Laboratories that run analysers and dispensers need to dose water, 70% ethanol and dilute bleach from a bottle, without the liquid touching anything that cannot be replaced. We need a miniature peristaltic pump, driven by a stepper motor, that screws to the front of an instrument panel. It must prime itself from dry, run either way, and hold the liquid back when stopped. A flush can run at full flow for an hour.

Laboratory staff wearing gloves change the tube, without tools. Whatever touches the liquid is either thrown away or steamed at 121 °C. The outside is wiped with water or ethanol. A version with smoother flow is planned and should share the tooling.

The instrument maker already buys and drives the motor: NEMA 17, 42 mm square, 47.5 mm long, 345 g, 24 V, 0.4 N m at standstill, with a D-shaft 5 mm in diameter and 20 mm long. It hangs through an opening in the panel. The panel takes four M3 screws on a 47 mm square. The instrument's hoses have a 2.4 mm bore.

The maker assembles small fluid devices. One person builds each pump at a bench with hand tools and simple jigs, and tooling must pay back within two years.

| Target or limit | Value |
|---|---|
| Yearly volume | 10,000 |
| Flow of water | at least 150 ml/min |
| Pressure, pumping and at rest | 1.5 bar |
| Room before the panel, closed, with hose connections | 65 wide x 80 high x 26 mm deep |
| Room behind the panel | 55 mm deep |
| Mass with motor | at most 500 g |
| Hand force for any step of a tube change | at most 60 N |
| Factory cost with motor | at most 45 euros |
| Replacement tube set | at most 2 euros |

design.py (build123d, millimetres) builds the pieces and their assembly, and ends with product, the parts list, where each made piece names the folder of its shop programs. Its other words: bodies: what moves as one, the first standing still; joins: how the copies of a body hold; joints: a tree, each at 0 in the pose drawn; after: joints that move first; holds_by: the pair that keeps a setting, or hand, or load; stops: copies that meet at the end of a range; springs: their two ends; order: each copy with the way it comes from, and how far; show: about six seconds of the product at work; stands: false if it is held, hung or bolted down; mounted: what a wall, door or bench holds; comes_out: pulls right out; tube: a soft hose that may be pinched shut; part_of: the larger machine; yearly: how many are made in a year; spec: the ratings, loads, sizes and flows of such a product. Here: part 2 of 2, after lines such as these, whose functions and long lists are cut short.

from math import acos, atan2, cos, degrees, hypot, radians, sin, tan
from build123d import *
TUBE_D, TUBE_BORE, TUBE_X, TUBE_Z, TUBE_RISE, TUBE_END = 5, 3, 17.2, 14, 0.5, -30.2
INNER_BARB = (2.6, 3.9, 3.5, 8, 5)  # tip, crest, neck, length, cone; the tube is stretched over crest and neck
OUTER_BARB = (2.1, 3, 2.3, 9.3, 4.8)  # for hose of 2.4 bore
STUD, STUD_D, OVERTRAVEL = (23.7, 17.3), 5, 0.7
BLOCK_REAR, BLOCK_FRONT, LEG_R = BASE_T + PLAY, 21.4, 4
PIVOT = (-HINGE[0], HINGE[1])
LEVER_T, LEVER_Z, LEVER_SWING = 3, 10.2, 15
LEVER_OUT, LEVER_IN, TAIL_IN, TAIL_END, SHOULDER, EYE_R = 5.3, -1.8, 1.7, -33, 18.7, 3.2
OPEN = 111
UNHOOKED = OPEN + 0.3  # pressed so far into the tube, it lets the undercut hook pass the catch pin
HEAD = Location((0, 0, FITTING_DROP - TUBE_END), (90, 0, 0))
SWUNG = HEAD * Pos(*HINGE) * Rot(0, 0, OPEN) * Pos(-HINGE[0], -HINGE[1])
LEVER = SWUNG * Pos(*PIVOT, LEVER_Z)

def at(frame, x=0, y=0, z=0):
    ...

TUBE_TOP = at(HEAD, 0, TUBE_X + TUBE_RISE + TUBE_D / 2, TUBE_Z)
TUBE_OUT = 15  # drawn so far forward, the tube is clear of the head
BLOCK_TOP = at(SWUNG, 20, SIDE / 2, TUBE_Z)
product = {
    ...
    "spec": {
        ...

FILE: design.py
        "acts": [  # curves in N
            {"act": "press the block down to unload the hook", "joint": "block", "from": OPEN, "to": UNHOOKED, "grip": "Block-1", "at": BLOCK_TOP,
             "hold": "Base-1", "by": [["Block-1", "Pump tube-1"]], "curve": [[OPEN, 40], [UNHOOKED, 48]], "source": "worked"},
            {"act": "pull the latch open", "joint": "latch", "from": 0, "to": LEVER_SWING, "grip": "Lever-1", "at": at(LEVER, TAIL_IN, TAIL_END + 4, LEVER_T / 2),
             "hold": "Block-1", "by": ["Lever spring-1", ["Lever-1", "Catch pin-1"]], "curve": [[0, 3.1], [8, 4.2], [LEVER_SWING, 4.7]], "source": "worked"},
            {"act": "swing the block open", "joint": "block", "from": OPEN - 8, "to": 0, "grip": "Block-1", "at": at(SWUNG, PIVOT[0], PIVOT[1] - LEG_R, STUD[1] - 1),
             "hold": "Base-1", "by": [["Hinge pin-1", "Base-1"]], "curve": [[OPEN - 8, 0.15], [45, 0.03], [0, -0.08]], "source": "worked"},
            {"act": "draw the tube out of its seats", "joint": "tube", "from": 0, "to": TUBE_OUT, "grip": "Pump tube-1", "at": TUBE_TOP,
             "hold": "Base-1", "by": [["Pump tube-1", "Holder-1"]], "curve": [[0, 2], [3, 26], [6, 20], [9, 2], [TUBE_OUT, 0]], "source": "worked"},
            {"act": "hose on barb", "joint": "fitting 1", "from": INNER_BARB[3], "to": 0, "grip": "Fitting-1", "at": at(HEAD, -TUBE_X, TUBE_END - 2, TUBE_Z),
             "hold": "Pump tube-1", "by": [["Fitting-1", "Pump tube-1"]], "curve": [[INNER_BARB[3], 0], [6.5, 0], [INNER_BARB[3] - INNER_BARB[4], 4.2], [0, 7.4]], "source": "worked"},
            {"act": "press the tube into its seats", "joint": "tube", "from": TUBE_OUT, "to": 0, "grip": "Pump tube-1", "at": TUBE_TOP,
             "hold": "Base-1", "by": [["Pump tube-1", "Holder-1"]], "curve": [[TUBE_OUT, 0], [9, 2], [4.5, 26], [2.5, 20], [0, 2]], "source": "worked"},
            {"act": "lid latch", "joint": "block", "from": 0, "to": UNHOOKED, "grip": "Block-1", "at": BLOCK_TOP,
             "hold": "Base-1", "by": [["Block-1", "Pump tube-1"]], "curve": [[0, 0.1], [65, 0], [OPEN - 8, 1], [OPEN - 3, 15], [OPEN, 40], [UNHOOKED, 48]], "source": "worked"},
            {"act": "hose on barb", "mate": "hose of 2.4 bore", "from": 0, "to": 7, "grip": "Fitting-2", "at": at(HEAD, TUBE_X, TUBE_END - 2, TUBE_Z),
             "hold": "Fitting-2", "by": ["hose stretched over the barb"], "curve": [[0, 0], [OUTER_BARB[4], 20], [7, 16]], "source": "worked"},
        ],
    },
}
